We equip a group of public research laboratories and buy by open tender. Their optical benches need a motorized vertical lift stage, enclosed, to set cameras, samples and detectors to height.

1. Quantity: 200 a year.
2. It lifts 30 kg through 100 mm at 50 mm/s. The load's centre may lie 50 mm off the middle in both directions.
3. Lowered, the table top is at most 275 mm above the bench. The stage fits a 200 mm square, leads and mating plugs aside.
4. It weighs at most 9 kg, so that one technician can place it.
5. It bolts to benches with M6 holes on a 25 mm grid. Its top is at least 150 mm square, with at least 30 M6 threads on that grid and M4 threads between them.
6. It returns to a height within 5 micrometres, and the top stays parallel to the bench within 0.1 mm at every height.
7. The load stays up for days with the supply off. It must also be caught if the transmission from the motor breaks.
8. Our cabinets give 48 V for a motor of up to 100 W, 24 V and 5 V. Signals to the controller use a 15-way D connector with a hood 18 mm thick. A broken limit wire must read as a limit.
9. Use is indoors, in clean rooms and laboratories. The working parts stay covered from above and from the sides at every height. Moving covers leave 25 mm for a finger over the connector's hood (ISO 13854).
10. Tender rules ask for wearing parts from open catalogue sizes. Our technicians must be able to change the motor and its transmission without realigning the guides.
11. Price aim: 3,500 euros each. The maker is a small precision machine shop with no budget for dies or moulds, and one fitter with hand tools builds each stage.

The designer's answer:

**What the load asks**

Payload and about 3 kg of moving parts weigh 33 × 9.81 = 324 N. With the centre 50 mm off, 30 kg tips the table with 294 × 0.05 = 15 N m about each horizontal axis. The drive carries the weight and the guides carry the tipping.

**Fitting 100 mm of lift under 275 mm**

| Choice | Option | At the brief's limits | Verdict |
|---|---|---|---|
| Lift | Wedge | At 45° it slides 100 mm sideways, which leaves 100 mm of the square for wedge and motor | Loses |
| | Vertical screw | Needs height only | Chosen |
| Motor | Below the screw | 92 mm of motor puts the lowered top above 310 mm | Loses |
| | Beside it, with a belt | 245 mm lowered | Chosen |
| Guides | On one side only | Load centre up to 120 mm from the carriage: 35 N m | Loses |
| | On both sides | 15 N m | Chosen |
| Screw | Sliding thread, about 30% efficient with belt and bearings | Through the same lead and belt, 0.34 N m at the motor, above its 0.32 rating; its nut also wears to play | Loses |
| | Ball screw | 0.15 N m | Chosen, with a brake |

The motor stands in one corner of the column, so there is room for three rails: two on a wide upright and one on a narrow upright opposite. A head plate and a back web tie the uprights together.

**Drive and brake**

The motor is a 100 W, 48 V servo of 0.32 N m, 0.95 at peak. It drives a 12 × 4 ball screw through 18 and 36 teeth, so 50 mm/s is 1,500 rpm against its 3,000.

- Needed: 324 × 0.004 / 2π / 2 / 0.7 = 0.15 N m, allowing 70% efficiency.
- Available thrust: 0.32 × 2 × 2π / 0.004 × 0.7 = 700 N, and about 2,000 N at peak.
- Belt: the peak pull is 0.95 / 0.0143 = 66 N. With 35 N set in each run, the slack run stays taut.
- Brake: the load turns the screw back with 324 × 0.004 / 2π = 0.21 N m. The spring-applied brake holds 0.6 and sits on the screw itself, so it works without the belt.

Two angular contact bearings at the foot take the thrust. The upper bearing only steadies the screw. A rubber ring below and two pads above stop an overrun 2 mm past the limits.

**Carrying the table square**

Each rail has two blocks 55 mm apart. Tipping gives 15 / 0.055 = 270 N at each level, or about 90 N a block in each direction if the rails share evenly. Size 12 blocks are rated in kilonewtons. The rails are 200 mm long: 104 mm of travel, 55 of spacing and 35 of block need 194.

A beam on the ball nut passes through a slot in the wide upright and carries a plate at each end. At worst one plate brings 294 × 120 / 140 + 15 = 267 N. Beside the bore 25 mm of width is left, so the stress is 267 × 66 / (25 × 22² / 6) = 9 MPa. A hard stop on the upper pads, 1,300 N each at 40 mm, adds 26 MPa; 6061-T6 yields at about 240. The height of 22 mm is what the travel leaves between the nut's flange and the upper pads.

One fitter cannot scrape three rails true, so only the wide side is the reference, with milled shoulders and dowels. The narrow upright and the ball nut settle in the play of their screws as the carriage runs, and are then tightened.

The motor's encoder cannot see errors of belt and screw. An optical tape on the narrow carriage, read in 1 µm steps, closes the loop.

**Covers that telescope**

The shroud hangs 137 mm below the table's underside. At the top buffer it still overlaps the column's side covers by 10 mm. Hard on the lower buffer it stays 27 mm above an 18 mm hood.

The column's hollow corners alone would leave about 21 mm to the shroud, so a finger could reach in from below and be crushed as the table comes down. Four corner pieces in the shroud's foot follow the hollows and narrow this gap to between 3.9 and 5.2 mm, much like the 4.5 mm of the flat sides.

**Pieces for a shop without dies**

At 200 a year, castings and pressings would need patterns and dies. Milled plate and laser-cut sheet need neither, which serves the price, as do catalogue ball rails. A steel table alone would add 2 kg and break the 9 kg limit, so the structure is aluminium.

| Pieces | Material | Process and what it asks |
|---|---|---|
| Base, uprights, web, head plate, beam, carriages, table, rim, corner pieces, motor plate, reader bracket | 6061-T6 | Milled; rounded inside corners, guide faces in one set-up |
| Bearing housing and cap, pulleys | 6061-T6 | Turned, then milled or drilled; keyway broached in the screw pulley |
| Side covers, panels, shroud, belt cover, strips, nut plate, vane | 5052-H32, 2 and 3 mm | Laser, bent where needed; 2 mm inside radius at tight folds |
| Flange ring under the nut | 304 | Laser, tapped |
| Cable clamp | Acetal | Milled |
| Buffer ring | NBR | Cut from sheet |
| Sensor board | FR4 | Etched and soldered |

Bought in catalogue sizes: SFU1204 screw, MGN12 guides, 708 and 698 bearings, HTD 5M belt, motor, brake, read head and tape. The screw's ends are machined to order.

**Wiring that never flexes**

Every electrical part is on the fixed column. Three photo-interrupters give lower limit, home and upper limit. Their outputs conduct while the beam is clear, so a broken wire reads as a limit. Straight across 5 V their light sources would burn out, so a resistor of 220 ohm before each holds it to (5 - 1.2) / 220 = 17 mA. These signals, the read head's and the brake's supply use the 15-way connector. The motor's two 7 mm leads, one for power and one for its encoder, pass a clamp and a window below that connector, and a slot lets the front panel on over them.

**Building and servicing**

1. Screw the uprights with their rails to the base.
2. Lower in the bearing unit, then the screw with its nut and beam; the slot is open at the top for this.
3. Set the motor, and fit belt, screw pulley and lock nut from below.
4. Fit head plate, web and carriages, and run the stroke to align them.
5. Add brake, read head, table, wiring and covers, then the shroud's corner pieces from below.

For a new belt the stage comes off the bench, with the table on its lower buffer. The belt cover, lock nut and screw pulley come off from below, and the guides stay as they are. With the head plate on, a straight driver no longer reaches all four screws of the motor plate, so an angled key goes in through the opened corner.

**Check against the brief**

| Target | Verdict |
|---|---|
| 200 a year | No piece needs a die or mould; machining and fitting hours for four a week are still to be worked out |
| 30 kg, 100 mm, 50 mm/s | Met by the drive: 0.15 of 0.32 N m. Table sag with the load off centre: to be tested |
| 275 mm lowered | Met: 245 mm |
| 200 mm square | Met: 181 mm over the rim |
| 9 kg | About 8.4 kg from the drawn volumes and catalogue weights; to be weighed |
| Bench and top | Met: feet on a 150 mm square; 165 mm top, 35 M6 and 19 M4 threads |
| 5 µm, 0.1 mm parallel | Not shown: raised, 345 mm of aluminium grows 7.9 µm per kelvin, which the tape does not correct. Work out the warm-up, and add a temperature correction if needed, before the test; the fitter sets 0.05 mm parallel |
| Holds with supply off | Met: 0.6 against 0.21 N m |
| Caught if the transmission breaks | To be tested: the controller compares scale and encoder, and drops the brake when they differ by 0.2 mm |
| Supply, connector, limit wires | Met: 48 V, 100 W motor; 24 V brake; 5 V sensors; 14 of 15 pins used; a broken limit wire reads as a limit |
| Covered at every height | Met: 10 mm overlap at the top buffer, 7 mm with it squeezed; the lead clamp stands behind the window |
| 25 mm for a finger | Met over the hood: 27 mm |
| Catalogue wearing parts | Met for belt, bearings, guides and upper pads; the screw's ends, the pulleys and the buffer ring are made to drawing. Question to the buyer: do the tender rules allow these if we supply the drawings? |
| Motor and transmission service | Guides stay set; the work with the angled key is to be tried |
| Price | Not costed; plate, sheet and ball rails serve it, but quotes and shop hours must be totalled before release |

Weak spots, of which I accept only the first:

- Where the motor takes the fourth rail's place, the table overhangs. A load at that corner pulls on the table's screws: at most 252 × 34 / 73.5 = 117 N on the far one, where an M6 clamps with kilonewtons.
- The covers overlap but do not seal, and belt and screw shed particles. Question to the buyer: which clean-room class applies? The count is then to be measured, and seals or suction added if it is too high.
- The bearing pair still has to be proved at a hard stop, estimated at 2.9 kN, against its maker's static axial rating; if it falls short, the motor's peak torque must be cut.

design.py (build123d, millimetres) builds the pieces and their assembly, and ends with product, the parts list, where each made piece names the folder of its shop programs. Its other words: bodies: what moves as one, the first standing still; joins: how the copies of a body hold; joints: a tree, each at 0 in the pose drawn; stops: copies that meet at the end of a range; couples: gears, screws, belts and cables; cables: drawn only; order: each copy with the way it comes from, and how far; show: about six seconds of the product at work; stands: false if it is held, hung or bolted down; mounted: what a wall, door or bench holds; carries: the load of its use; yearly: how many are made in a year; spec: the ratings, loads, sizes and flows of such a product; drives: what moves each axis; tools: tool points with their payload; unit: two parts of one bought reducer or screw; tolerances: datums, sizes and fits that matter, by piece. Part 1 of 2:

FILE: design.py
"""Enclosed motorized vertical lift stage: 165 mm table, 100 mm stroke, 30 kg.

A servo motor turns a ball screw through a 2:1 toothed belt, and a spring-applied brake holds the screw itself.
The nut lifts a beam between two carriage plates, which run on three ball rails and carry the table.
The table's shroud telescopes over the fixed column.
"""

import math

from build123d import *


DOWN, UP, OVERRUN = 15, 85, 2  # to the limit sensors, then on to the buffers
LOWEST, HIGHEST = -DOWN - OVERRUN, UP + OVERRUN

# Threads and fasteners, by nominal diameter
PITCH = {2.5: 0.45, 3: 0.5, 4: 0.7, 5: 0.8, 6: 1}
CLEAR = {2.5: 2.9, 3: 3.4, 4: 4.8, 5: 5.8, 6: 6.6}  # ISO 273; coarse for M4 and M5, in whose play the guides and the nut are aligned
COUNTERBORE = {3: 6.5, 4: 8, 5: 10, 6: 11}
THREAD_DEPTH = {2.5: 5.5, 3: 7, 4: 9.5, 5: 11, 6: 11}
CAP_HEAD = {2.5: (4.5, 2), 3: (5.5, 2.5), 4: (7, 3), 5: (8.5, 4), 6: (10, 5)}  # head, key
SUNK_D, SUNK_HEAD, SUNK_KEY = 2.5, 5.6, 1.5
DOWEL_D, DOWEL_L, DOWEL_IN, DOWEL_HOLE, DOWEL_GRIP = 6, 14, 8, 10, 0.02
DOWEL_SLIP = DOWEL_D + 0.03  # the dowels are pressed into the wide upright and the wide carriage, and slip into their mates
WASHER, WASHER_T = {3: (3.2, 7), 4: (4.3, 9)}, {3: 0.5, 4: 0.8}
LEAD_IN, EDGE = 0.5, 0.3
FINE, CLOSE = 0.016, 0.025  # plus or minus, on the faces that guide and carry the table; the second over lengths of 200

# Base: its four M6 holes on a 150 square suit a metric optical table (25 grid)
BASE_W, BASE_R, BASE_T, BASE_CHAMFER = 170, 15, 13, 0.6
FOOT_PITCH, FOOT_SINK = 150, 6.5
DECK, FLOOR = 22, 12  # top of the plinth, and floor of the wells in which the uprights stand
PLINTH_FLAT = 50.5
WELL_X, WELL_Y, WELL_R = (35, 77.5), 55, 5.5
WELL_KNEE, WELL_TOE = (61, 15), -20
BELT_ROOM, BELT_ROOM_R = 16, (31.5, 19)  # too close round the large pulley for the belt to lift out of mesh
LID_SINK, LID_LAP, LID_PLAY = 2.5, 9, 0.3
MOTOR_HOLE, TENSION = 33, 2  # the motor slides this far each way

# Column covers
SHEET, BEND_R, SEAM = 2, 2, 0.6
COLUMN, COLUMN_FLAT = 83.5, 55.5  # from the middle to a face, and along that face to its corner
FLUTE_ANGLE, FLUTE_R = 9, 60
PLINTH = COLUMN - SHEET
PANEL_W = 84
COVER_FOOT = BASE_T + 0.2
COVER_TOP = 205
COVER_SCREW_Z = 16.8
PANEL_SCREW_X, WING_SCREW_X, SIDE_SCREW_Y = 37, 47, 37

# Front panel: a DA-15 (IEC 60807-3, shell size A) over a window for the motor's leads
DSUB_Z, WINDOW_Z, LEAD_WINDOW = 53, 33, (27, 11.5, 1)
PANEL_CUTOUT, PLATE_CUTOUT = (30.5, 12.3, 2.1), (28.8, 11.4, 3.3)  # the DA cut-outs for front and for rear mounting
JACK_PITCH, JACK_HOLE, JACK_AF, JACK_H, JACK_STUD = 33.3, 3.2, 4.8, 5.8, 6
DSUB_FLANGE, DSUB_T = (39.1, 12.5), 0.8
DSUB_MOUTH, DSUB_WALL, DSUB_H, DSUB_SLANT = (25.2, 8.4), 0.4, 6, 10
DSUB_PIN = (2.74, 2.84)
DSUB_BACK, DSUB_DEPTH, DSUB_CUP = (27.5, 10.7, 3), 4.5, 3  # the rear shell of size A
LEAD_D, LEAD_PITCH, LEAD_SLOT = 7, 9, 7.4
CLAMP_AT, CLAMP, CLAMP_SCREWS = (1.5, -71), (36, 10, WINDOW_Z - DECK), 26
CLAMP_SQUEEZE = 0.7
NUT_PLATE = (42, 19, 3)

# Table, rim and shroud
TOP, TABLE_W, TABLE_R = 260, 165, 12
TABLE_T, TABLE_SINK, TABLE_THREAD = 15, 8.5, {6: 9, 4: 8}
UNDER = TOP - TABLE_T
GRID = 25
M6_HOLES = [(i * GRID, j * GRID) for i in range(-2, 3) for j in range(-3, 4)]
M4_HOLES = [(i * k * GRID, j * k * GRID) for k in (0.5, 1.5, 2.5) for i in (-1, 1) for j in (-1, 1)]
M4_HOLES += [(0, k * GRID) for k in (-2.5, -1.5, 1.5, 2.5)] + [(k * GRID, 0) for k in (-1.5, 1.5, 2.5)]
CARRIAGE_X = 70
WIDE_BOLTS, NARROW_BOLTS = (-57.5, 0, 57.5), (-8.5, 24.5, 57.5)
TABLE_DOWELS = (-40, 40)  # in the wide carriage
TABLE_BOLTS = [(-CARRIAGE_X, y) for y in WIDE_BOLTS] + [(CARRIAGE_X, y) for y in NARROW_BOLTS]
RIM_W, RIM_R, RIM_TOP, RIM_CHAMFER = 181, 19.5, 259.5, 0.8
RIM_PLAY, RIM_SCREW_Y = 0.1, (-62, -30, 30, 62)
SHROUD_W, SHROUD_R, SHROUD_FOOT, SHROUD_TOP = 180, 19, 108, 254
RIM_FOOT = SHROUD_TOP + SEAM
SHROUD_SCREW_X, SEAM_SCREW_Y, SHROUD_SCREW_Z, STRIP_SCREW_Z = 50, 10, 249, (113, 181)
STRIP_W, STRIP_T, STRIP_Z = 30, 3, (108.5, 243)
CORNER_FLAT, CORNER_T, CORNER_SCREW = 57, 8, 67  # the corner pieces leave no room for a finger beside the column's flutes

# Guides: size 12 miniature ball rails (MGN12C)
RAIL_W, RAIL_H, RAIL_L, RAIL_PITCH, RAIL_HOLE, RAIL_SINK = 12, 8, 200, 25, 3.5, (6, 4.5)
BLOCK_W, BLOCK_L, BLOCK_STEEL, BLOCK_LIFT, GUIDE_H = 27, 34.7, 21.7, 3, 13
BLOCK_HOLES, BLOCK_THREAD, BLOCK_PITCH = (20, 15), 3.5, 55
RAIL_Y = 36

# Frame
CARRIAGE_T, SEAT = 12, 2  # blocks and beam are let into the carriage plates this far
SEAT_X = CARRIAGE_X - CARRIAGE_T / 2 + SEAT
RAIL_X = SEAT_X - GUIDE_H
UPRIGHT_T, UPRIGHT_H, UPRIGHT_Y, NARROW_Y, SHOULDER = 16, RAIL_L + 1, 52, 18, 1
UPRIGHT_X = RAIL_X + SHOULDER - UPRIGHT_T / 2
SLOT_W, SLOT_FOOT, SLOT_R = 28, 38, 8
WIDE_FEET, NARROW_FEET, FOOT_DOWEL_Y, FEET_SINK = (-45, -9, 9, 45), (25, 45), 24, 5.5
WIDE_HEADS, NARROW_HEADS, HEAD_DOWEL_Y = (-45, 45), NARROW_FEET, 27
RAIL_HOLES = [UPRIGHT_H / 2 + (k + 0.5) * RAIL_PITCH for k in range(-4, 4)]
FEET_SCREWS = [(-UPRIGHT_X, y) for y in WIDE_FEET] + [(UPRIGHT_X, y) for y in NARROW_FEET]
HEAD_SCREWS = [(-UPRIGHT_X, y) for y in WIDE_HEADS] + [(UPRIGHT_X, y) for y in NARROW_HEADS]
FOOT_DOWELS, HEAD_DOWELS = ([(-UPRIGHT_X, -y), (-UPRIGHT_X, y)] for y in (FOOT_DOWEL_Y, HEAD_DOWEL_Y))
HEAD_Z = FLOOR + UPRIGHT_H
HEAD_W, HEAD_T, HEAD_SINK, HEAD_WINDOW, HEAD_WINDOW_Y = 104, 8, 4.4, (56, 42), 54
HEAD_MID, EAR_TOP = HEAD_Z + HEAD_T / 2, HEAD_Z + HEAD_T
BOSS_D, BOSS_H, BOSS_FLOOR, ACCESS_D, LEAD_WAY = 56, 11, 8, 8.5, (8, 6)
WINDOW_R = 8
WEB_W, WEB_T, WEB_Z, WEB_SCREW_Z = 2 * RAIL_X, 6, (DECK + 1, HEAD_Z - 1), (45, 115, 185)
WEB_WINDOW = (22, 58)

# Ball screw 12 x 4 (SFU1204), its bearings and buffers
SCREW_D, LEAD, JOURNAL = 12, 4, 8
SCREW_FOOT, SCREW_THREAD, SCREW_PITCH = 3.5, 8.5, 1
LOCKNUT_Z, LOCKNUT_AF, LOCKNUT_H = 11, 13, 6.8
KEY_W, KEY_L, KEY_SEAT, KEY_Z, KEYWAY = 2, 10, 1.2, 17.5, 1  # DIN 6885
THRUST_D, THRUST_W, THRUST_RING, THRUST_Z = 22, 7, 12.5, 23
THRUST_TOP = THRUST_Z + 2 * THRUST_W
STEADY_D, STEADY_W, STEADY_RING, STEADY_Z = 19, 6, 11.5, HEAD_Z - BOSS_H
CLIP_GROOVE, CLIP_D, CLIP_T = 6, 12, 0.7
PILOT_D, PILOT_H, FLANGE_D, FLANGE_T, FLANGE_PCD, BARREL_D, LIP_D = 28, 4, 58, 6, 48, 38, 18
CAP_T, CAP_SPIGOT, CAP_GAP, CAP_BORE, CAP_PCD, CAP_THREAD = 4, 2, 0.6, 15, 30, 7.5
SLIP = 0.04  # off a pilot's diameter
CAP_Z = THRUST_TOP + CAP_SPIGOT
BARREL_H = CAP_Z - CAP_GAP - DECK
# An overrun at full speed and peak thrust squeezes the ring by 2 (3.2 kN) or the pads by 2.8 (2.6 kN); metal is 4 away
BUFFER_BORE, BUFFER_T = 18, 10
PAD_D, PAD_H, PAD_X, PAD_STUD = 20, 20, 40, 6
NUT_D, NUT_L, NUT_FLANGE, NUT_FLANGE_T, NUT_FLATS, NUT_PCD = 22, 35, 42, 8, 30, 32
NUT_ANGLES = (-45, 0, 45, 135, 180, 225)
NUT_RING_BORE, NUT_RING_T = 14, 6
NUT_Z = CAP_Z + CAP_T + BUFFER_T + NUT_RING_T - LOWEST

# Holding brake on the screw's upper end
BRAKE_D, BRAKE_H, BRAKE_COIL_H, BRAKE_PCD, BRAKE_HUB, BRAKE_DISC = 48, 14, 10, 42, 14, (34, 1.5)
BRAKE_Z = STEADY_Z + BOSS_FLOOR
KEYS_Z = (KEY_Z, BRAKE_Z + BRAKE_H / 2)
BRAKE_LEAD_D, BRAKE_SOCKET, BRAKE_SOCKET_Z, BRAKE_PLUG_IN = 3, (9, 7, 17), 168, 8

# Carriage
BEAM_Z = NUT_Z + NUT_FLANGE_T
BEAM_H = HEAD_Z - PAD_H - HIGHEST - BEAM_Z
BEAM_W, BEAM_BOSS, BEAM_TAPER = 24, 48, 32
BEAM_SEAT_Y, BLOCK_SEAT_TOP, SEAT_R, SEAT_PLAY, LEDGE_PLAY = (-20, 17), 127, 4, 0.5, 0.2
BLOCK_SHOULDER = RAIL_Y - BLOCK_W / 2
BEAM_BORE, BEAM_SCREWS = 23, (12, 12)
CARRIAGE_FOOT, CARRIAGE_Y, NARROW_EDGE, CARRIAGE_SINK = 35, 51, -16, 5
CARRIAGE_H = UNDER - CARRIAGE_FOOT
EAR_Y, EAR_H = 65, 17
CARRIAGE_WINDOW_Z, CARRIAGE_RIB = (133, 222), 18
BLOCK_Z = [FLOOR + UPRIGHT_H / 2 - (HIGHEST + LOWEST) / 2 + k * BLOCK_PITCH / 2 for k in (-1, 1)]

# Belt drive, HTD 5M, and the 40 mm servo flange
BELT_PITCH, BELT_TEETH, BELT_W, BELT_BACK, BELT_Z, CORD = 5, 51, 9, 1.7, 5, 0.57
BIG_TEETH, SMALL_TEETH, GROOVE_R, GROOVE_DEPTH, TOOTH_TIP = 36, 18, 1.6, 2.2, 0.4
BIG_R, SMALL_R = (n * BELT_PITCH / math.tau for n in (BIG_TEETH, SMALL_TEETH))
FREE_BELT = BELT_PITCH * (BELT_TEETH - (BIG_TEETH + SMALL_TEETH) / 2)
CENTRES = (FREE_BELT + math.sqrt(FREE_BELT**2 - 8 * (BIG_R - SMALL_R) ** 2)) / 4
BELT_ANGLE = -45
TEETH_Z, TEETH_W, CHEEK_T, BIG_CHEEK, SMALL_CHEEK = 4.5, 10, 1, 59, 32
BIG_HUB, BIG_NOSE, NOSE_H, NUT_RECESS, SPANNER_HOLE, SPANNER_PITCH = 15, 12, 1, 22, 4, 30
SMALL_HUB, SMALL_HUB_H, GRUB_Z, GRUB_L = 18, 8, 19, 5
MOTOR_W, MOTOR_L, MOTOR_FLANGE_T, MOTOR_PILOT, MOTOR_PILOT_H, MOTOR_PCD, MOTOR_FLANGE_HOLE = 40, 92, 5, 30, 2.5, 46, 4.5
SHAFT_D, SHAFT_L, SHAFT_FLAT = 8, 25, 3.5
MOTOR_SEAMS = (14, 74)  # end shield, stator, encoder
OUTLET, POWER_OUTLET_Z, ENCODER_OUTLET_Z = (14, 10, 14), 65, 83
MOTOR_PLATE = (44, 62, 8)
TENSION_SLOTS = [(i * 12, j * 26) for i in (-1, 0, 1) for j in (-1, 1)]  # six, so that the plate fits either way round
TENSION_SCREWS = [TENSION_SLOTS[k] for k in (0, 3, 4, 5)]  # those that a straight driver reaches past the beam and the motor's outlets
MOTOR_Z = DECK + MOTOR_PLATE[2]

# Sensors
VANE_W, VANE_FOOT, VANE_REACH, VANE_SCREW_X = 12, 20, 17, (-16, -9.5)
VANE_Z = BEAM_Z + BEAM_H / 2
SENSOR_Z = (VANE_Z - VANE_W / 2 - DOWN, VANE_Z + (UP - DOWN) / 2, VANE_Z + VANE_W / 2 + UP)  # lower limit, home, upper limit
BOARD, BOARD_Z, BOARD_HOLE, BOARD_SCREWS, SPACER_D, SPACER_H = (40, 146, 1.6), 124, 3.2, (30, 136), 6, 5
FORK, FORK_SLOT, FORK_PINS, FORK_DRILL = (13, 6, 10.8), (5, 8.2), (10, 2.54), 0.8
RESISTOR, RESISTOR_X = (1.6, 3.2, 0.6), 11
SOCKET, SOCKET_Z, SOCKET_WAYS, SOCKET_PITCH, SOCKET_DRILL, SOCKET_OFFSET = (11.9, 4.5, 6), 58, 5, 2, 0.75, -0.55
PLUG_H = 8
READER, READER_Z, READER_SCREWS, READER_GAP, READER_WAYS = (14, 15, 36), 202, 18, 0.8, 9
TAPE = (6, 0.2, 116)
TAPE_Z = READER_Z - (HIGHEST + LOWEST) / 2
READER_Y = NARROW_EDGE - TAPE[1] - READER_GAP - READER[1] / 2
BRACKET_W, BRACKET_Y, BRACKET_FOOT, BRACKET_SCREW_Y, BRACKET_HOLE = 34, -34, 187, (-38, -46), 4
BRACKET_T = CARRIAGE_X - READER[0] / 2 - HEAD_W / 2
SIGNAL_D, CABLE_CLIP_W, CABLE_CLIP_T, BOW_W, BOW_T, BOW_MOUTH = 4, 16, 1.5, 8, 1.2, 3
SIGNAL_BEND, HARNESS_PITCH, PANEL_CLIP_PITCH, PANEL_CLIP_Z = 14, 8, 17, 110
POWER_PLUG, ENCODER_PLUG, CONTACT_PITCH = (14, 23.7, 9.8), (14, 23.7, 14), 4.14
POWER_PLUG_AT, ENCODER_PLUG_AT = (-118, 20, POWER_PLUG[2] / 2), (-99, 20, ENCODER_PLUG[2] / 2)

# Frames
BELT_FRAME = Rot(0, 0, BELT_ANGLE)
MOTOR_FRAME = BELT_FRAME * Pos(CENTRES, 0)
UPSIDE_DOWN = Rot(180, 0, 0)
BOTH_SIDES = [Rot(0, 0, 0), Rot(0, 0, 180)]
RIGHT, LEFT, BACK, FRONT, BELOW = (1, 0, 0), (-1, 0, 0), (0, 1, 0), (0, -1, 0), (0, 0, -1)
ABOVE = (0, 0, 1)
READER_SOCKET = Plane((0, SOCKET[2] - READER[1] / 2, 0), x_dir=ABOVE, z_dir=FRONT).location


def facing(way, x, y, z):
    """The place of a hole or screw on a face that looks this way."""
    return Plane((x, y, z), z_dir=way).location


def polar(radius, angle):
    return radius * math.cos(math.radians(angle)), radius * math.sin(math.radians(angle))


def corners(width, height):
    return [(i * width / 2, j * height / 2) for i in (-1, 1) for j in (-1, 1)]


def bolt_circle(diameter, first=45):
    return [polar(diameter / 2, first + 90 * k) for k in range(4)]


NUT_SCREWS = [polar(NUT_PCD / 2, angle) for angle in NUT_ANGLES]
BRAKE_SCREWS = [polar(BRAKE_PCD / 2, 90 + 120 * k) for k in range(3)]
LID_SCREWS = [Pos(x, 0) * Pos(*polar(r + LID_LAP / 2 - LID_PLAY, side * angle))
              for x, r, angle in zip((0, CENTRES), BELT_ROOM_R, (110, 50)) for side in (-1, 1)]


# Features that several pieces share

def tapped(places, d, depth=None):
    """Blind threads, drilled three pitches deeper."""
    depth = depth or THREAD_DEPTH[d]
    with Locations(*places):
        for diameter, length in ((d, depth), (d - PITCH[d], depth + 3 * PITCH[d])):
            Cylinder(diameter / 2, length, align=(Align.CENTER, Align.CENTER, Align.MAX), mode=Mode.SUBTRACT)


def drilled(places, d, depth, mouth=0):
    """Plain holes or through threads, countersunk at 90 degrees to the diameter of the mouth."""
    down = (Align.CENTER, Align.CENTER, Align.MAX)
    with Locations(*places):
        Cylinder(d / 2, depth, align=down, mode=Mode.SUBTRACT)
        if mouth:
            Cone(d / 2, mouth / 2, (mouth - d) / 2, align=down, mode=Mode.SUBTRACT)


def seat(places, d, depth):
    """Reamed or bored holes with a lead-in."""
    drilled(places, d, depth, d + 2 * LEAD_IN)


def counterbored(places, d, sink, depth):
    drilled(places, CLEAR[d], depth)
    drilled(places, COUNTERBORE[d], sink)


def countersunk(places, depth):
    drilled(places, CLEAR[SUNK_D], depth, SUNK_HEAD)


def rod(d, z0, z1, mode=Mode.ADD):
    with Locations((0, 0, (z0 + z1) / 2)):
        Cylinder(d / 2, z1 - z0, mode=mode)


def belt_outline(big, small):
    """Two radii about the screw and the motor, and their common tangents."""
    wrap = math.degrees(math.acos((big - small) / CENTRES))
    (ax, ay), (bx, by) = polar(big, wrap), polar(small, wrap)
    with BuildSketch(mode=Mode.PRIVATE) as outline:
        with BuildLine():
            ThreePointArc((ax, ay), (-big, 0), (ax, -ay))
            Line((ax, -ay), (CENTRES + bx, -by))
            ThreePointArc((CENTRES + bx, -by), (CENTRES + small, 0), (CENTRES + bx, by))
            Line((CENTRES + bx, by), (ax, ay))
        make_face()
    return outline.sketch


def pulley_outline(teeth):
    """HTD 5M grooves with rounded tips."""
    tip = teeth * BELT_PITCH / math.tau - CORD
    with BuildSketch(mode=Mode.PRIVATE) as outline:
        Circle(tip)
        with PolarLocations(tip - GROOVE_DEPTH + 2 * GROOVE_R, teeth):
            SlotOverall(4 * GROOVE_R, 2 * GROOVE_R, mode=Mode.SUBTRACT)
        fillet([v for v in outline.vertices() if math.hypot(v.X, v.Y) > tip - 0.01], TOOTH_TIP)
    return outline.sketch


# The fixed link

def make_base():
    with BuildPart() as base:
        with BuildSketch():
            RectangleRounded(BASE_W, BASE_W, BASE_R)
        extrude(amount=BASE_T)
        chamfer(base.edges().group_by(Axis.Z)[-1], BASE_CHAMFER)
        with BuildSketch(Plane.XY.offset(BASE_T)) as plinth:
            Rectangle(2 * PLINTH, 2 * PLINTH)
            chamfer(plinth.vertices(), PLINTH - PLINTH_FLAT)
        extrude(amount=DECK - BASE_T)

        # Wells for the uprights and the carriage plates
        (near, far), (knee_x, knee_y) = WELL_X, WELL_KNEE
        with BuildSketch(Plane.XY.offset(FLOOR)) as wells:
            with Locations((-(near + far) / 2, 0)):
                Rectangle(far - near, 2 * WELL_Y)
            Polygon((near, knee_y), WELL_KNEE, (knee_x, WELL_TOE), (far, WELL_TOE), (far, WELL_Y), (near, WELL_Y), align=None)
            fillet(wells.vertices(), WELL_R)
        extrude(amount=DECK - FLOOR, mode=Mode.SUBTRACT)

        # The belt runs in a room in the underside, behind a sunk cover
        extrude(BELT_FRAME * belt_outline(*BELT_ROOM_R), BELT_ROOM, dir=ABOVE, mode=Mode.SUBTRACT)
        extrude(BELT_FRAME * belt_outline(*(r + LID_LAP for r in BELT_ROOM_R)), LID_SINK, dir=ABOVE, mode=Mode.SUBTRACT)
        with BuildSketch(Plane(MOTOR_FRAME)):
            SlotCenterToCenter(2 * TENSION, MOTOR_HOLE)
        extrude(amount=DECK, mode=Mode.SUBTRACT)
        tapped([BELT_FRAME * place * Pos(0, 0, LID_SINK) * UPSIDE_DOWN for place in LID_SCREWS], SUNK_D)

        feet = [(x, y, BASE_T) for x, y in corners(FOOT_PITCH, FOOT_PITCH)]
        drilled(feet, CLEAR[6], BASE_T)
        seat(feet, COUNTERBORE[6], FOOT_SINK)
        counterbored([facing(BELOW, x, y, 0) for x, y in FEET_SCREWS], 5, FEET_SINK, FLOOR)
        seat([(x, y, FLOOR) for x, y in FOOT_DOWELS], DOWEL_SLIP, FLOOR)
        seat([(0, 0, DECK)], PILOT_D, DECK - BELT_ROOM)
        drilled([(x, y, DECK) for x, y in bolt_circle(FLANGE_PCD, 0)], 4, DECK - BELT_ROOM)
        tapped([MOTOR_FRAME * Pos(x, y, DECK) for x, y in TENSION_SCREWS], 4)
        tapped([Pos(*CLAMP_AT) * Pos(k * CLAMP_SCREWS / 2, 0, DECK) for k in (-1, 1)], 4)
        tapped(column_screws(PLINTH, COVER_SCREW_Z) + side_screws(PLINTH), SUNK_D)
    return base.part


def column_screws(reach, z):
    """A row of screws through the panels and the side covers' wings, front and back."""
    return [side * facing(FRONT, k * x, -reach, z) for side in BOTH_SIDES for x in (PANEL_SCREW_X, WING_SCREW_X) for k in (-1, 1)]


def side_screws(reach):
    return [side * facing(RIGHT, reach, k * SIDE_SCREW_Y, COVER_SCREW_Z) for side in BOTH_SIDES for k in (-1, 1)]


def make_belt_cover():
    with BuildPart() as cover:
        extrude(belt_outline(*(r + LID_LAP - LID_PLAY for r in BELT_ROOM_R)), SHEET, dir=ABOVE)
        countersunk([place * UPSIDE_DOWN for place in LID_SCREWS], SHEET)
    return cover.part


def rail_seats(sides):
    """Rebates whose shoulders line the rails up, and the rails' threads."""
    face, inner = UPRIGHT_T / 2 - SHOULDER, RAIL_Y - RAIL_W / 2
    with Locations(*[(face + SHOULDER / 2, k * (inner + UPRIGHT_Y) / 2, UPRIGHT_H / 2) for k in sides]):
        Box(SHOULDER, UPRIGHT_Y - inner, UPRIGHT_H, mode=Mode.SUBTRACT)
    tapped([facing(RIGHT, face, k * RAIL_Y, z) for k in sides for z in RAIL_HOLES], 3)


def make_wide_upright():  # carries the two reference rails; the beam passes through its slot
    with BuildPart() as upright:
        with BuildSketch(Plane.YZ):
            Rectangle(2 * UPRIGHT_Y, UPRIGHT_H, align=(Align.CENTER, Align.MIN))
            with Locations((0, SLOT_FOOT)):
                RectangleRounded(SLOT_W, UPRIGHT_H, SLOT_R, align=(Align.CENTER, Align.MIN), mode=Mode.SUBTRACT)
        extrude(amount=UPRIGHT_T / 2, both=True)
        rail_seats((-1, 1))
        tapped([facing(BELOW, 0, y, 0) for y in WIDE_FEET], 5)
        tapped([(0, y, UPRIGHT_H) for y in WIDE_HEADS], 4)
        tapped([facing(FRONT, 0, -UPRIGHT_Y, z - FLOOR) for z in WEB_SCREW_Z], 4)
        seat([facing(BELOW, 0, y, 0) for _, y in FOOT_DOWELS] + [(0, y, UPRIGHT_H) for _, y in HEAD_DOWELS], DOWEL_D - DOWEL_GRIP, DOWEL_HOLE)
    return upright.part


def make_narrow_upright():  # carries the third rail, and is set to the carriage in the play of its screws
    with BuildPart() as upright:
        with BuildSketch(Plane.YZ):
            with Locations((NARROW_Y, 0)):
                Rectangle(UPRIGHT_Y - NARROW_Y, UPRIGHT_H, align=Align.MIN)
        extrude(amount=UPRIGHT_T / 2, both=True)
        rail_seats((1,))
        tapped([facing(BELOW, 0, y, 0) for y in NARROW_FEET], 5)
        tapped([(0, y, UPRIGHT_H) for y in NARROW_HEADS], 4)
        tapped([facing(BACK, 0, UPRIGHT_Y, z - FLOOR) for z in WEB_SCREW_Z], 4)
    return upright.part


def make_back_web():  # closes the uprights to a channel and carries the sensor board
    foot, top = WEB_Z
    with BuildPart() as web:
        with BuildSketch(Plane.XZ):
            RectangleRounded(WEB_W, top - foot, 2, align=(Align.CENTER, Align.MIN))
            with Locations((0, SOCKET_Z - foot)):  # finger room round the sensor plug, and its cable's way under the board
                RectangleRounded(*WEB_WINDOW, WINDOW_R, mode=Mode.SUBTRACT)
        extrude(amount=-WEB_T)
        drilled([facing(FRONT, k * UPRIGHT_X, 0, z - foot) for k in (-1, 1) for z in WEB_SCREW_Z], CLEAR[4], WEB_T)
        drilled([facing(FRONT, x, 0, BOARD_Z + z - foot) for x, z in corners(*BOARD_SCREWS)], 3, WEB_T)
    return web.part


def make_head_plate():  # ties the uprights, steadies the screw, and holds the brake and the tops of the covers
    with BuildPart() as head:
        with BuildSketch():
            RectangleRounded(HEAD_W, 2 * PLINTH, 1)
            with Locations((0, -HEAD_WINDOW_Y), (0, HEAD_WINDOW_Y)):
                RectangleRounded(*HEAD_WINDOW, WINDOW_R, mode=Mode.SUBTRACT)
        extrude(amount=HEAD_T)
        rod(BOSS_D, -BOSS_H, 0)
        seat([(0, 0, HEAD_T)], BRAKE_D, EAR_TOP - BRAKE_Z)
        seat([(0, 0, BRAKE_Z - HEAD_Z), facing(BELOW, 0, 0, -BOSS_H)], STEADY_D, BOSS_FLOOR)
        with Locations((0, 0, HEAD_T)):  # the way for the brake's lead
            Box(LEAD_WAY[0], HEAD_WINDOW_Y, LEAD_WAY[1], align=(Align.CENTER, Align.MAX, Align.MAX), mode=Mode.SUBTRACT)
        drilled([facing(BELOW, x, y, -BOSS_H) for x, y in NUT_SCREWS], ACCESS_D, BOSS_FLOOR)  # the flange screws and their driver pass here
        drilled([facing(BELOW, x, y, -BOSS_H) for x, y in BRAKE_SCREWS], 2.5, BOSS_FLOOR)
        drilled([(k * PAD_X, 0, HEAD_T) for k in (-1, 1)], PAD_STUD, HEAD_T)
        seat([facing(way, x, y, z) for x, y in HEAD_DOWELS for way, z in ((BELOW, 0), (ABOVE, HEAD_T))], DOWEL_SLIP, HEAD_T)
        counterbored([(x, y, HEAD_T) for x, y in HEAD_SCREWS], 4, HEAD_SINK, HEAD_T)
        tapped(column_screws(PLINTH, HEAD_T / 2), SUNK_D)
        tapped([facing(RIGHT, HEAD_W / 2, y, HEAD_T / 2) for y in BRACKET_SCREW_Y], 3)
    return head.part


def flute_at(reach, flat):
    """The middle of a fluted corner, in x and in y, before it is rounded."""
    return (reach + flat) / 2 - (reach - flat) / 2 * math.tan(math.radians(FLUTE_ANGLE))


def make_side_cover():
    """One face of the column with its two fluted corners, and the wings that meet the panels."""
    flute = flute_at(COLUMN, COLUMN_FLAT)
    half = [(COLUMN, COLUMN_FLAT), (flute, flute), (COLUMN_FLAT, COLUMN), (0, COLUMN)]
    with BuildPart() as cover:
        with BuildSketch() as section:
            Polygon(*half, *[(x, -y) for x, y in reversed(half)], align=None)
            folds = [v for v in section.vertices() if v.X > 1 and abs(v.X - flute) > 1]
            fillet(folds, BEND_R + SHEET)
            fillet([v for v in section.vertices() if abs(v.X - flute) < 1], FLUTE_R)
            offset(amount=-SHEET, mode=Mode.SUBTRACT)
            Rectangle(PANEL_W + SEAM, 3 * COLUMN, mode=Mode.SUBTRACT)
        extrude(amount=EAR_TOP - COVER_FOOT)
        with Locations((HEAD_W / 2, 0, COVER_TOP - COVER_FOOT)):  # only the wings reach the head plate
            Box(COLUMN, 3 * COLUMN, EAR_TOP, align=(Align.MIN, Align.CENTER, Align.MIN), mode=Mode.SUBTRACT)
        countersunk([facing(RIGHT, COLUMN, k * SIDE_SCREW_Y, COVER_SCREW_Z - COVER_FOOT) for k in (-1, 1)], SHEET)
        countersunk([facing((0, k, 0), WING_SCREW_X, k * COLUMN, z - COVER_FOOT) for k in (-1, 1) for z in (COVER_SCREW_Z, HEAD_MID)], SHEET)
    return cover.part


def make_back_panel():
    with BuildPart() as panel:
        with BuildSketch():
            Rectangle(PANEL_W - SEAM, EAR_TOP - COVER_FOOT, align=(Align.CENTER, Align.MIN))
        extrude(amount=SHEET)
        countersunk([(k * PANEL_SCREW_X, z - COVER_FOOT, SHEET) for k in (-1, 1) for z in (COVER_SCREW_Z, HEAD_MID)], SHEET)
    return panel.part


def make_front_panel():
    blank, cutout = make_back_panel(), d_outline(*PANEL_CUTOUT)
    with BuildPart() as panel:
        add(blank)
        with BuildSketch():
            with Locations((0, DSUB_Z - COVER_FOOT)):
                add(cutout)
                SlotCenterToCenter(JACK_PITCH, JACK_HOLE)
            with Locations((0, WINDOW_Z - COVER_FOOT)):
                RectangleRounded(*LEAD_WINDOW)
            Rectangle(LEAD_SLOT, WINDOW_Z - COVER_FOOT, align=(Align.CENTER, Align.MIN))  # lets the panel on over the leads
        extrude(amount=SHEET, mode=Mode.SUBTRACT)
    return panel.part


def make_nut_plate():  # takes the jack screws behind the front panel
    length, width, thick = NUT_PLATE
    with BuildPart() as plate:
        with BuildSketch():
            RectangleRounded(length, width, 2)
        extrude(amount=thick)
        extrude(d_outline(*PLATE_CUTOUT), thick, dir=ABOVE, mode=Mode.SUBTRACT)
        drilled([(k * JACK_PITCH / 2, 0, thick) for k in (-1, 1)], 3, thick)
    return plate.part


def make_cable_clamp():  # two of these, face to face, squeeze the leads' jackets
    length, width, height = CLAMP
    with BuildPart() as clamp:
        with BuildSketch(Plane.XZ):
            Rectangle(length, height, align=(Align.CENTER, Align.MIN))
            with GridLocations(LEAD_PITCH, 0, 2, 1):
                Circle((LEAD_D - CLAMP_SQUEEZE) / 2, mode=Mode.SUBTRACT)
        extrude(amount=width / 2, both=True)
        drilled([(k * CLAMP_SCREWS / 2, 0, height) for k in (-1, 1)], CLEAR[4], height)
    return clamp.part


# The drive

def make_bearing_housing():
    pilot, shoulder = (PILOT_D - SLIP) / 2, THRUST_Z - DECK
    with BuildPart() as housing:
        with BuildSketch(Plane.XZ) as section:
            Polygon((LIP_D / 2, -PILOT_H), (pilot, -PILOT_H), (pilot, 0), (FLANGE_D / 2, 0), (FLANGE_D / 2, FLANGE_T), (BARREL_D / 2, FLANGE_T),
                    (BARREL_D / 2, BARREL_H), (THRUST_D / 2, BARREL_H), (THRUST_D / 2, shoulder), (LIP_D / 2, shoulder), align=None)
            ends = section.vertices().group_by(Axis.Y)
            chamfer(ends[0] + ends[-1] + section.vertices().group_by(Axis.X)[-1], EDGE)
        revolve(axis=Axis.Z)
        drilled([(x, y, FLANGE_T) for x, y in bolt_circle(FLANGE_PCD, 0)], CLEAR[4], FLANGE_T)
        tapped([(x, y, BARREL_H) for x, y in bolt_circle(CAP_PCD)], SUNK_D, CAP_THREAD)
    return housing.part


def make_bearing_cap():  # its spigot clamps the outer rings
    spigot = (THRUST_D - SLIP) / 2
    with BuildPart() as cap:
        with BuildSketch(Plane.XZ) as section:
            Polygon((CAP_BORE / 2, -CAP_SPIGOT), (spigot, -CAP_SPIGOT), (spigot, 0), (BARREL_D / 2, 0), (BARREL_D / 2, CAP_T), (CAP_BORE / 2, CAP_T), align=None)
            ends = section.vertices().group_by(Axis.Y)
            chamfer(ends[0] + ends[-1], EDGE)
        revolve(axis=Axis.Z)
        countersunk([(x, y, CAP_T) for x, y in bolt_circle(CAP_PCD)], CAP_T)
    return cap.part


def make_buffer_ring():  # 90 Shore A, about 1600 N/mm; the flat underside of the flange ring lands on it
    with BuildPart() as ring:
        with BuildSketch():
            Circle(BARREL_D / 2)
            Circle(BUFFER_BORE / 2, mode=Mode.SUBTRACT)
        extrude(amount=BUFFER_T)
    return ring.part


def make_screw_pulley():  # keyed; the lock nut preloads the bearings through its hub
    top = THRUST_Z - TEETH_Z
    with BuildPart() as pulley:
        extrude(pulley_outline(BIG_TEETH), TEETH_W, dir=ABOVE)
        rod(BIG_CHEEK, -CHEEK_T, 0)
        rod(BIG_HUB, TEETH_W, top - NOSE_H)
        rod(BIG_NOSE, top - NOSE_H, top)
        rod(NUT_RECESS, -CHEEK_T, LOCKNUT_Z - TEETH_Z, Mode.SUBTRACT)
        drilled([(0, 0, top)], JOURNAL, top, JOURNAL + 2 * EDGE)
        Box(JOURNAL / 2 + KEYWAY, KEY_W, top, align=(Align.MIN, Align.CENTER, Align.MIN), mode=Mode.SUBTRACT)
        drilled([(0, k * SPANNER_PITCH / 2, TEETH_W) for k in (-1, 1)], SPANNER_HOLE, TEETH_W + CHEEK_T)  # a pin spanner holds it against the nut
    return pulley.part


def make_motor_pulley():  # its cheek is above the belt, the screw pulley's below
    top = TEETH_W + CHEEK_T + SMALL_HUB_H
    with BuildPart() as pulley:
        extrude(pulley_outline(SMALL_TEETH), TEETH_W, dir=ABOVE)
        rod(SMALL_CHEEK, TEETH_W, TEETH_W + CHEEK_T)
        rod(SMALL_HUB, TEETH_W + CHEEK_T, top)
        drilled([(0, 0, top)], SHAFT_D, top, SHAFT_D + 2 * EDGE)
        drilled(grub_screws(SMALL_HUB / 2), 4, SMALL_HUB / 2)
    return pulley.part


def grub_screws(reach):
    return [Rot(0, 0, angle) * facing(RIGHT, reach, 0, GRUB_Z - TEETH_Z) for angle in (0, 90)]


def make_motor_plate():  # slides on its slots to tension the belt
    length, width, thick = MOTOR_PLATE
    with BuildPart() as plate:
        with BuildSketch():
            RectangleRounded(length, width, 4)
            with Locations(*TENSION_SLOTS):
                SlotCenterToCenter(2 * TENSION, CLEAR[4], mode=Mode.SUBTRACT)
        extrude(amount=thick)
        seat([(0, 0, thick)], MOTOR_PILOT, thick)
        drilled([(x, y, thick) for x, y in bolt_circle(MOTOR_PCD)], 4, thick)
    return plate.part


# The moving link

def make_flange_ring():  # takes the flange screws, which come from above through the beam and the nut's flange
    with BuildPart() as ring:
        with BuildSketch():
            Circle(NUT_FLANGE / 2)
            Circle(NUT_RING_BORE / 2, mode=Mode.SUBTRACT)
        extrude(amount=NUT_RING_T)
        drilled([(x, y, NUT_RING_T) for x, y in NUT_SCREWS], 4, NUT_RING_T)
    return ring.part


def make_nut_beam():  # rests on the ball nut's flange, and carries the carriage plates on its ends
    quarter = [(SEAT_X, BEAM_W / 2), (BEAM_TAPER, BEAM_W / 2), (BEAM_TAPER - (BEAM_BOSS - BEAM_W) / 2, BEAM_BOSS / 2)]
    half = quarter + [(-x, y) for x, y in reversed(quarter)]
    with BuildPart() as beam:
        with BuildSketch() as plan:
            Polygon(*half, *[(-x, -y) for x, y in half], align=None)
            fillet([v for v in plan.vertices() if abs(abs(v.X) - BEAM_TAPER) < 1], WINDOW_R)
        extrude(amount=BEAM_H)
        seat([UPSIDE_DOWN], BEAM_BORE, BEAM_H)  # the nut floats in it until the rails have aligned the carriage
        drilled([(x, y, BEAM_H) for x, y in NUT_SCREWS], CLEAR[4], BEAM_H)
        tapped([side * facing(RIGHT, SEAT_X, y, BEAM_H / 2 + z) for side in BOTH_SIDES for y, z in corners(*BEAM_SCREWS)], 4)
        tapped([facing(BACK, x, BEAM_BOSS / 2, BEAM_H / 2) for x in VANE_SCREW_X], 3)
    return beam.part


def carriage_plate(edge, ear, sides, bolts, dowels=(), ledge_play=0):
    """A plate that hangs from the table and rides on the blocks; edge and ear bound it toward -y. sides: each row of blocks, and its play to the shoulder."""
    low, high = (z - CARRIAGE_FOOT for z in CARRIAGE_WINDOW_Z)
    neck, beam, face = CARRIAGE_H - EAR_H, BEAM_Z - CARRIAGE_FOOT, CARRIAGE_T / 2
    with BuildPart() as plate:
        with BuildSketch(Plane.YZ) as outline:
            with Locations((edge, 0)):
                Rectangle(CARRIAGE_Y - edge, CARRIAGE_H, align=Align.MIN)
            with Locations((ear, neck)):
                Rectangle(EAR_Y - ear, EAR_H, align=Align.MIN)
            fillet([v for v in outline.vertices() if math.dist((abs(v.X), v.Y), (CARRIAGE_Y, neck)) < 1], WINDOW_R)
            with Locations(((edge + CARRIAGE_Y) / 2, (low + high) / 2)):
                RectangleRounded(CARRIAGE_Y - edge - 2 * CARRIAGE_RIB, high - low, WINDOW_R, mode=Mode.SUBTRACT)
        extrude(amount=face, both=True)
        with BuildSketch(Plane.YZ.offset(-face)):
            with Locations((BEAM_SEAT_Y[0], beam + BEAM_H + ledge_play)):  # this pocket's upper wall is a ledge over the beam
                RectangleRounded(BEAM_SEAT_Y[1] - BEAM_SEAT_Y[0], BEAM_H + 1, SEAT_R, align=(Align.MIN, Align.MAX))
            with Locations(*[(k * (BLOCK_SHOULDER - play + BLOCK_W), BLOCK_SEAT_TOP - CARRIAGE_FOOT) for k, play in sides.items()]):
                RectangleRounded(2 * BLOCK_W, CARRIAGE_H, SEAT_R, align=(Align.CENTER, Align.MAX))
        extrude(amount=SEAT, mode=Mode.SUBTRACT)
        counterbored([facing(RIGHT, face, y, beam + BEAM_H / 2 + z) for y, z in corners(*BEAM_SCREWS)], 4, CARRIAGE_SINK, CARRIAGE_T)
        counterbored([facing(RIGHT, face, k * RAIL_Y + y, middle + z - CARRIAGE_FOOT) for k in sides for middle in BLOCK_Z for y, z in corners(*BLOCK_HOLES)],
                     3, CARRIAGE_SINK, CARRIAGE_T)
        tapped([(0, y, CARRIAGE_H) for y in bolts], 6)
        if dowels:
            seat([(0, y, CARRIAGE_H) for y in dowels], DOWEL_D - DOWEL_GRIP, DOWEL_HOLE)
    return plate.part


def make_wide_carriage():  # its shoulder lies against the front rail's two blocks, and squares the table to the travel
    return carriage_plate(-CARRIAGE_Y, -EAR_Y, {1: 0, -1: SEAT_PLAY}, WIDE_BOLTS, TABLE_DOWELS)


def make_narrow_carriage():  # it takes its height and angle from the table, so that nothing is forced into the blocks
    return carriage_plate(NARROW_EDGE, NARROW_EDGE, {1: SEAT_PLAY}, NARROW_BOLTS, ledge_play=LEDGE_PLAY)


def make_table():  # M6 at 25 is the metric breadboard pattern
    with BuildPart() as table:
        with BuildSketch():
            RectangleRounded(TABLE_W, TABLE_W, TABLE_R)
        extrude(amount=TABLE_T)
        chamfer(table.edges().group_by(Axis.Z)[-1], EDGE)
        for d, holes in ((6, M6_HOLES), (4, M4_HOLES)):
            tapped([(x, y, TABLE_T) for x, y in holes], d, TABLE_THREAD[d])
        counterbored([(x, y, TABLE_T) for x, y in TABLE_BOLTS], 6, TABLE_SINK, TABLE_T)
        seat([facing(BELOW, -CARRIAGE_X, y, 0) for y in TABLE_DOWELS], DOWEL_SLIP, DOWEL_IN)
        tapped([side * place for side in BOTH_SIDES for place in rim_screws(TABLE_W / 2)], SUNK_D)
    return table.part


def rim_screws(reach):
    return [facing(RIGHT, reach, y, SHROUD_SCREW_Z - UNDER) for y in RIM_SCREW_Y]


def make_rim_half():
    """Half of the frame round the table; the shroud hangs on its lip."""
    lip, screw_z = SHROUD_W / 2 - SHEET, SHROUD_SCREW_Z - UNDER
    with BuildPart() as rim:
        with BuildSketch(Plane.XY.offset(RIM_FOOT - UNDER)):
            RectangleRounded(RIM_W, RIM_W, RIM_R)
        extrude(amount=RIM_TOP - RIM_FOOT)
        chamfer(rim.edges().group_by(Axis.Z)[-1], RIM_CHAMFER)
        with BuildSketch():  # the lip's corners stay clear of the shroud's bends
            RectangleRounded(2 * lip, 2 * lip, SHROUD_R)
        extrude(amount=RIM_FOOT - UNDER)
        with BuildSketch():
            RectangleRounded(TABLE_W, TABLE_W + 2 * RIM_PLAY, TABLE_R - LEAD_IN)
            with Locations((SEAM / 2, 0)):
                Rectangle(RIM_W, 2 * RIM_W, align=(Align.MAX, Align.CENTER))
        extrude(amount=TABLE_T, mode=Mode.SUBTRACT)
        wall = lip - TABLE_W / 2
        countersunk(rim_screws(lip), wall)
        drilled([facing(RIGHT, lip, k * SEAM_SCREW_Y, screw_z) for k in (-1, 1)], SUNK_D, wall)
        drilled([facing((0, k, 0), SHROUD_SCREW_X, k * lip, screw_z) for k in (-1, 1)], SUNK_D, wall)
    return rim.part


def shroud_screws(heights, along_front=()):
    """Screws of the front half of the shroud: beside both seams, and along its front."""
    return ([facing((k, 0, 0), k * SHROUD_W / 2, -SEAM_SCREW_Y, z - SHROUD_FOOT) for k in (-1, 1) for z in heights]
            + [facing(FRONT, k * SHROUD_SCREW_X, -SHROUD_W / 2, z - SHROUD_FOOT) for k in (-1, 1) for z in along_front])


def corner_screws():
    """Screws of the two corner pieces in the front half of the shroud."""
    z = STRIP_SCREW_Z[0] - SHROUD_FOOT
    return [place for k in (-1, 1) for place in (facing((k, 0, 0), k * SHROUD_W / 2, -CORNER_SCREW, z), facing(FRONT, k * CORNER_SCREW, -SHROUD_W / 2, z))]


def make_shroud_half():
    with BuildPart() as shroud:
        with BuildSketch():
            RectangleRounded(SHROUD_W, SHROUD_W, SHROUD_R)
            offset(amount=-SHEET, mode=Mode.SUBTRACT)
            with Locations((0, -SEAM / 2)):
                Rectangle(2 * SHROUD_W, SHROUD_W, align=(Align.CENTER, Align.MIN), mode=Mode.SUBTRACT)
        extrude(amount=SHROUD_TOP - SHROUD_FOOT)
        countersunk(shroud_screws([*STRIP_SCREW_Z, SHROUD_SCREW_Z], [SHROUD_SCREW_Z]) + corner_screws(), SHEET)
    return shroud.part


def make_seam_strip():  # joins the shroud's halves from behind
    foot, top = STRIP_Z
    with BuildPart() as strip:
        with BuildSketch():
            RectangleRounded(STRIP_W, top - foot, 1.5, align=(Align.CENTER, Align.MIN))
        extrude(amount=STRIP_T)
        drilled([(k * SEAM_SCREW_Y, z - foot, STRIP_T) for k in (-1, 1) for z in STRIP_SCREW_Z], SUNK_D, STRIP_T)
    return strip.part


def make_corner_piece():  # fills the shroud's corner down to the gap of the flat sides
    wall = SHROUD_W / 2 - SHEET
    flute = flute_at(wall, CORNER_FLAT)
    with BuildPart() as corner:
        with BuildSketch() as plan:
            Polygon((wall, CORNER_FLAT), (wall, wall), (CORNER_FLAT, wall), (flute, flute), align=None)
            fillet(plan.vertices().sort_by_distance((wall, wall))[0], SHROUD_R)  # stays clear of the shroud's bend
            fillet(plan.vertices().sort_by_distance((0, 0))[0], FLUTE_R - (wall - COLUMN))
        extrude(amount=CORNER_T)
        tapped([facing(RIGHT, wall, CORNER_SCREW, CORNER_T / 2), facing(BACK, CORNER_SCREW, wall, CORNER_T / 2)], SUNK_D)
    return corner.part


# Sensing

def make_vane():
    with BuildPart() as vane:
        with BuildSketch() as section:
            Polygon((-VANE_FOOT, 0), (SHEET / 2, 0), (SHEET / 2, VANE_REACH), (-SHEET / 2, VANE_REACH), (-SHEET / 2, SHEET), (-VANE_FOOT, SHEET), align=None)
            fillet(section.vertices().sort_by_distance((SHEET / 2, 0))[0], BEND_R + SHEET)
            fillet(section.vertices().sort_by_distance((-SHEET / 2, SHEET))[0], BEND_R)
        extrude(amount=VANE_W / 2, both=True)
        drilled([facing(BACK, x, SHEET, 0) for x in VANE_SCREW_X], CLEAR[3], SHEET)
    return vane.part


def make_sensor_board():
    width, length, thick = BOARD
    with BuildPart() as board:
        with BuildSketch():
            Rectangle(width, length)
            with Locations(*corners(*BOARD_SCREWS)):
                Circle(BOARD_HOLE / 2, mode=Mode.SUBTRACT)
            with Locations(*[(x, z - BOARD_Z + y) for z in SENSOR_Z for x, y in corners(*FORK_PINS)]):
                Circle(FORK_DRILL / 2, mode=Mode.SUBTRACT)
            with Locations((0, SOCKET_Z - BOARD_Z)), GridLocations(SOCKET_PITCH, 0, SOCKET_WAYS, 1):
                Circle(SOCKET_DRILL / 2, mode=Mode.SUBTRACT)
        extrude(amount=thick)
    return board.part


def make_reader_bracket():  # shifts in its wide holes to set the read head's gap against a shim
    with BuildPart() as bracket:
        with BuildSketch():
            RectangleRounded(BRACKET_W, HEAD_Z + HEAD_T - BRACKET_FOOT, 2, align=(Align.CENTER, Align.MIN))
        extrude(amount=BRACKET_T)
        drilled([(y - BRACKET_Y, HEAD_MID - BRACKET_FOOT, BRACKET_T) for y in BRACKET_SCREW_Y], BRACKET_HOLE, BRACKET_T)
        drilled([(READER_Y - BRACKET_Y, READER_Z + k * READER_SCREWS / 2 - BRACKET_FOOT, BRACKET_T) for k in (-1, 1)], 3, BRACKET_T)
    return bracket.part


# Bought units

def make_rail():
    with BuildPart() as rail:
        with BuildSketch(Plane.XZ):
            Rectangle(RAIL_W, RAIL_H, align=(Align.CENTER, Align.MIN))
            with Locations((-RAIL_W / 2, RAIL_H - 2.2), (RAIL_W / 2, RAIL_H - 2.2)):
                Circle(1, mode=Mode.SUBTRACT)
        extrude(amount=RAIL_L / 2, both=True)
        holes = [(0, z - UPRIGHT_H / 2, RAIL_H) for z in RAIL_HOLES]
        drilled(holes, RAIL_HOLE, RAIL_H)
        drilled(holes, *RAIL_SINK)
    return rail.part


def make_block():
    standing = (Align.CENTER, Align.CENTER, Align.MIN)
    with BuildPart() as block:
        with Locations((0, 0, BLOCK_LIFT)):
            Box(BLOCK_W, BLOCK_STEEL, GUIDE_H - BLOCK_LIFT, align=standing)
            Box(BLOCK_W - 1, BLOCK_L, GUIDE_H - BLOCK_LIFT - 0.5, align=standing)
        Box(RAIL_W + 0.06, BLOCK_L, RAIL_H + 0.03, align=standing, mode=Mode.SUBTRACT)
        drilled([(x, y, GUIDE_H) for x, y in corners(*BLOCK_HOLES)], 3, BLOCK_THREAD + 0.5)
    return block.part


def make_ball_screw():
    clip = STEADY_Z + STEADY_W
    with BuildPart() as screw:
        rod(JOURNAL, SCREW_FOOT, BRAKE_Z + BRAKE_H)
        chamfer(screw.edges().filter_by(GeomType.CIRCLE), LEAD_IN)
        rod(SCREW_D, THRUST_TOP, STEADY_Z)
        rod(JOURNAL, clip, clip + CLIP_T + 0.05, Mode.SUBTRACT)
        rod(CLIP_GROOVE, clip, clip + CLIP_T + 0.05)
        with BuildSketch(Plane.YZ.offset(JOURNAL / 2 - KEY_SEAT)), Locations(*[(0, z) for z in KEYS_Z]):
            SlotOverall(KEY_L, KEY_W, rotation=90)
        extrude(amount=KEY_W, mode=Mode.SUBTRACT)
    return screw.part


def make_ball_nut():
    with BuildPart() as nut:
        with BuildSketch():
            Circle(NUT_FLANGE / 2)
            Rectangle(NUT_FLANGE, NUT_FLATS, mode=Mode.INTERSECT)
        extrude(amount=NUT_FLANGE_T)
        rod(NUT_D - SLIP, 0, NUT_L)
        chamfer(nut.edges().group_by(Axis.Z)[-1], LEAD_IN)
        rod(SCREW_D + 0.1, 0, NUT_L, Mode.SUBTRACT)
        drilled([(x, y, NUT_FLANGE_T) for x, y in NUT_SCREWS], CLEAR[4], NUT_FLANGE_T)
    return nut.part


def make_key():
    with BuildPart() as key:
        with BuildSketch(Plane.YZ):
            SlotOverall(KEY_L, KEY_W, rotation=90)
        extrude(amount=KEY_W)
    return key.part


def make_ring(bore, outside, width):
    """A bearing's ring, a washer or a spacer."""
    with BuildPart() as ring:
        rod(outside, 0, width)
        rod(bore, 0, width, Mode.SUBTRACT)
    return ring.part


def make_motor():  # the 40 mm servo flange: pilot 30, holes on a circle of 46
    with BuildPart() as motor:
        with BuildSketch():
            RectangleRounded(MOTOR_W, MOTOR_W, 3)
        extrude(amount=MOTOR_L)
        with BuildSketch(Plane.XY.offset(MOTOR_FLANGE_T)), Locations(*corners(MOTOR_W, MOTOR_W)):
            RectangleRounded(15.5, 15.5, 4)  # room for the screws and their key
        extrude(amount=MOTOR_L, mode=Mode.SUBTRACT)
        with BuildSketch(*[Plane.XY.offset(z) for z in MOTOR_SEAMS]):
            Rectangle(MOTOR_W, MOTOR_W)
            offset(amount=-SEAM, mode=Mode.SUBTRACT)
        extrude(amount=2 * SEAM, mode=Mode.SUBTRACT)
        rod(MOTOR_PILOT - SLIP, -MOTOR_PILOT_H, 0)
        with Locations(*[(0, -(MOTOR_W + OUTLET[1]) / 2, z) for z in (POWER_OUTLET_Z, ENCODER_OUTLET_Z)]):
            Box(*OUTLET)
        rod(SHAFT_D + 0.1, -MOTOR_PILOT_H, MOTOR_L / 2 + 0.1, Mode.SUBTRACT)
        drilled([(x, y, MOTOR_FLANGE_T) for x, y in bolt_circle(MOTOR_PCD)], MOTOR_FLANGE_HOLE, MOTOR_FLANGE_T)
    return motor.part


def make_motor_shaft():
    with BuildPart() as shaft:
        rod(SHAFT_D, -SHAFT_L, MOTOR_L / 2)
        chamfer(shaft.edges().group_by(Axis.Z)[0], LEAD_IN)
        with Locations((0, 0, -SHAFT_L)), PolarLocations(SHAFT_FLAT, 2, 0, 180):
            Box(1, SHAFT_D, 20, align=(Align.MIN, Align.CENTER, Align.MIN), mode=Mode.SUBTRACT)
    return shaft.part

def make_brake():
    disc, thick = BRAKE_DISC
    with BuildPart() as brake:
        rod(BRAKE_D - SLIP, 0, BRAKE_COIL_H)
        chamfer(brake.edges().group_by(Axis.Z)[0], LEAD_IN)
        with BuildSketch(Plane.XY.offset(BRAKE_COIL_H)):
            Circle(BRAKE_D / 2 - 1)
            with Locations(*BRAKE_SCREWS):
                Circle(3, mode=Mode.SUBTRACT)
        extrude(amount=BRAKE_H - BRAKE_COIL_H)
        rod(BRAKE_HUB + 0.1, 0, BRAKE_H, Mode.SUBTRACT)
        rod(disc + 1, BRAKE_COIL_H - 0.05, BRAKE_COIL_H + thick + 0.05, Mode.SUBTRACT)
        drilled([(x, y, BRAKE_COIL_H) for x, y in BRAKE_SCREWS], CLEAR[2.5], BRAKE_COIL_H)
    return brake.part


def make_brake_hub():  # keyed to DIN 6885; the friction disc floats on the hub
    disc, thick = BRAKE_DISC
    with BuildPart() as hub:
        rod(BRAKE_HUB, 0, BRAKE_H)
        rod(disc, BRAKE_COIL_H, BRAKE_COIL_H + thick)
        seat([UPSIDE_DOWN], JOURNAL, BRAKE_H)
        Box(JOURNAL / 2 + KEYWAY, KEY_W, BRAKE_H, align=(Align.MIN, Align.CENTER, Align.MIN), mode=Mode.SUBTRACT)
    return hub.part


def make_belt():
    pitch_line = belt_outline(BIG_R, SMALL_R).wire()
    start = pitch_line.param_at_point((CENTRES + SMALL_R, 0, 0))
    teeth = []
    for k in range(BELT_TEETH):
        along = (start + k / BELT_TEETH) % 1
        point, inward = pitch_line @ along, (pitch_line % along).rotate(Axis.Z, 90)
        teeth.append(point + inward * math.copysign(CORD + GROOVE_DEPTH - GROOVE_R, -inward.dot(point)))
    outer, inner = (belt_outline(BIG_R - CORD + t, SMALL_R - CORD + t) for t in (BELT_BACK, 0))
    with BuildPart() as belt:
        with BuildSketch():
            add(outer)
            add(inner, mode=Mode.SUBTRACT)
            with Locations(*teeth):
                Circle(GROOVE_R - 0.1)
        extrude(amount=BELT_W, dir=ABOVE)
    return belt.part


def d_outline(width, height, radius):
    """The keyed outline of a D connector's shell, over its rounded corners."""
    sharp = width + 2 * radius * (1 / math.tan(math.radians(45 - DSUB_SLANT / 2)) - 1)
    with BuildSketch(mode=Mode.PRIVATE) as outline:
        Trapezoid(sharp, height, 90 - DSUB_SLANT, rotation=180)
        fillet(outline.vertices(), radius)
    return outline.sketch


def make_dsub():  # DA-15 plug, IEC 60807-3
    (width, height), (pitch, rows) = DSUB_MOUTH, DSUB_PIN
    pins = [((k - (count - 1) / 2) * pitch, side * rows / 2) for count, side in ((8, 1), (7, -1)) for k in range(count)]
    with BuildPart() as dsub:
        with BuildSketch():
            RectangleRounded(*DSUB_FLANGE, 1)
            with GridLocations(JACK_PITCH, 0, 2, 1):
                Circle(JACK_HOLE / 2, mode=Mode.SUBTRACT)
        extrude(amount=DSUB_T)
        extrude(d_outline(*DSUB_BACK), DSUB_DEPTH, dir=BELOW)
        extrude(d_outline(width + 2 * DSUB_WALL, height + 2 * DSUB_WALL, 2.5 + DSUB_WALL), DSUB_T + DSUB_H, dir=ABOVE)
        extrude(Pos(0, 0, DSUB_T) * d_outline(width, height, 2.5), DSUB_H, dir=ABOVE, mode=Mode.SUBTRACT)
        with Locations((0, 0, DSUB_T + DSUB_H / 2)), GridLocations(3.8, height + 2 * DSUB_WALL + 1.6, 5, 2):
            Cylinder(1, 3, mode=Mode.SUBTRACT)  # earthing dimples
        with Locations(*pins):
            rod(1, -DSUB_DEPTH - DSUB_CUP, DSUB_H)
    return dsub.part


def make_jack_screw():  # takes the 4-40 screws of the mating hood
    with BuildPart() as jack:
        with BuildSketch():
            RegularPolygon(JACK_AF / 2, 6, major_radius=False)
        extrude(amount=JACK_H)
        rod(3, -JACK_STUD, 0)
        drilled([(0, 0, JACK_H)], 2.8, JACK_H - 1, 3.4)
    return jack.part


def make_interrupter():
    with BuildPart() as fork:
        with BuildSketch(Plane.XZ):
            Rectangle(FORK[0], FORK[2], align=(Align.CENTER, Align.MIN))
            with Locations((0, FORK[2])):
                Rectangle(*FORK_SLOT, align=(Align.CENTER, Align.MAX), mode=Mode.SUBTRACT)
        extrude(amount=FORK[1] / 2, both=True)
        with Locations(*corners(*FORK_PINS)):
            rod(0.6, -3, 0)
    return fork.part


def make_resistor():
    with BuildPart() as resistor:
        Box(*RESISTOR, align=(Align.CENTER, Align.CENTER, Align.MIN))
    return resistor.part


def plug_width(ways):
    return SOCKET[0] + (ways - SOCKET_WAYS) * SOCKET_PITCH


def plug_outline(ways, grip=0):
    """The keyed section of a JST PH plug, which holds by friction."""
    with BuildSketch(mode=Mode.PRIVATE) as outline, Locations((0, SOCKET_OFFSET)):
        Rectangle(plug_width(ways) - 1 + grip, SOCKET[1] - 1 + grip)
        Rectangle(6, SOCKET[1] / 2, align=(Align.CENTER, Align.MIN))
    return outline.sketch


def make_sensor_socket():
    with BuildPart() as socket:
        with Locations((0, SOCKET_OFFSET, SOCKET[2] / 2)):
            Box(*SOCKET)
        extrude(Pos(0, 0, 1.5) * plug_outline(SOCKET_WAYS), SOCKET[2], dir=ABOVE, mode=Mode.SUBTRACT)
        with GridLocations(SOCKET_PITCH, 0, SOCKET_WAYS, 1):
            rod(0.6, -3, 0)
    return socket.part


def make_signal_plug(ways):
    with BuildPart() as plug:
        extrude(Pos(0, 0, 1.5) * plug_outline(ways, 0.04), PLUG_H - 1.5, dir=ABOVE)
        with Locations((0, SOCKET_OFFSET, PLUG_H - 0.5)):
            Box(plug_width(ways), SOCKET[1], 1)
    return plug.part


def brake_plug_outline(grip=0):
    """The nose of the two-pin plug, keyed by a cut corner."""
    with BuildSketch(mode=Mode.PRIVATE) as outline:
        Rectangle(BRAKE_SOCKET[0] - 2 + grip, BRAKE_SOCKET[1] - 3 + grip)
        chamfer(outline.vertices().sort_by_distance((10, 10))[0], 1)
    return outline.sketch


def make_brake_socket():
    with BuildPart() as socket:
        Box(*BRAKE_SOCKET, align=(Align.CENTER, Align.CENTER, Align.MIN))
        extrude(brake_plug_outline(), BRAKE_PLUG_IN, dir=ABOVE, mode=Mode.SUBTRACT)
    return socket.part


def make_brake_plug():
    with BuildPart() as plug:
        Box(BRAKE_SOCKET[0], BRAKE_SOCKET[1] - 2, PLUG_H, align=(Align.CENTER, Align.CENTER, Align.MAX))
        extrude(brake_plug_outline(0.04), BRAKE_PLUG_IN, dir=ABOVE)
    return plug.part


def make_lead_plug(width, length, height):
    with BuildPart() as plug:
        with BuildSketch(Plane.XZ):
            RectangleRounded(width, height, 1.5)
        extrude(amount=-length)
        with Locations((0, length - 7, height / 2 + 1)):
            Box(4, 12, 2)  # latch and key
        with BuildSketch(Plane.XZ.offset(-length)), GridLocations(CONTACT_PITCH, CONTACT_PITCH, int(width / CONTACT_PITCH), int(height / CONTACT_PITCH)):
            Rectangle(3.2, 3.2)
        extrude(amount=8, mode=Mode.SUBTRACT)
    return plug.part
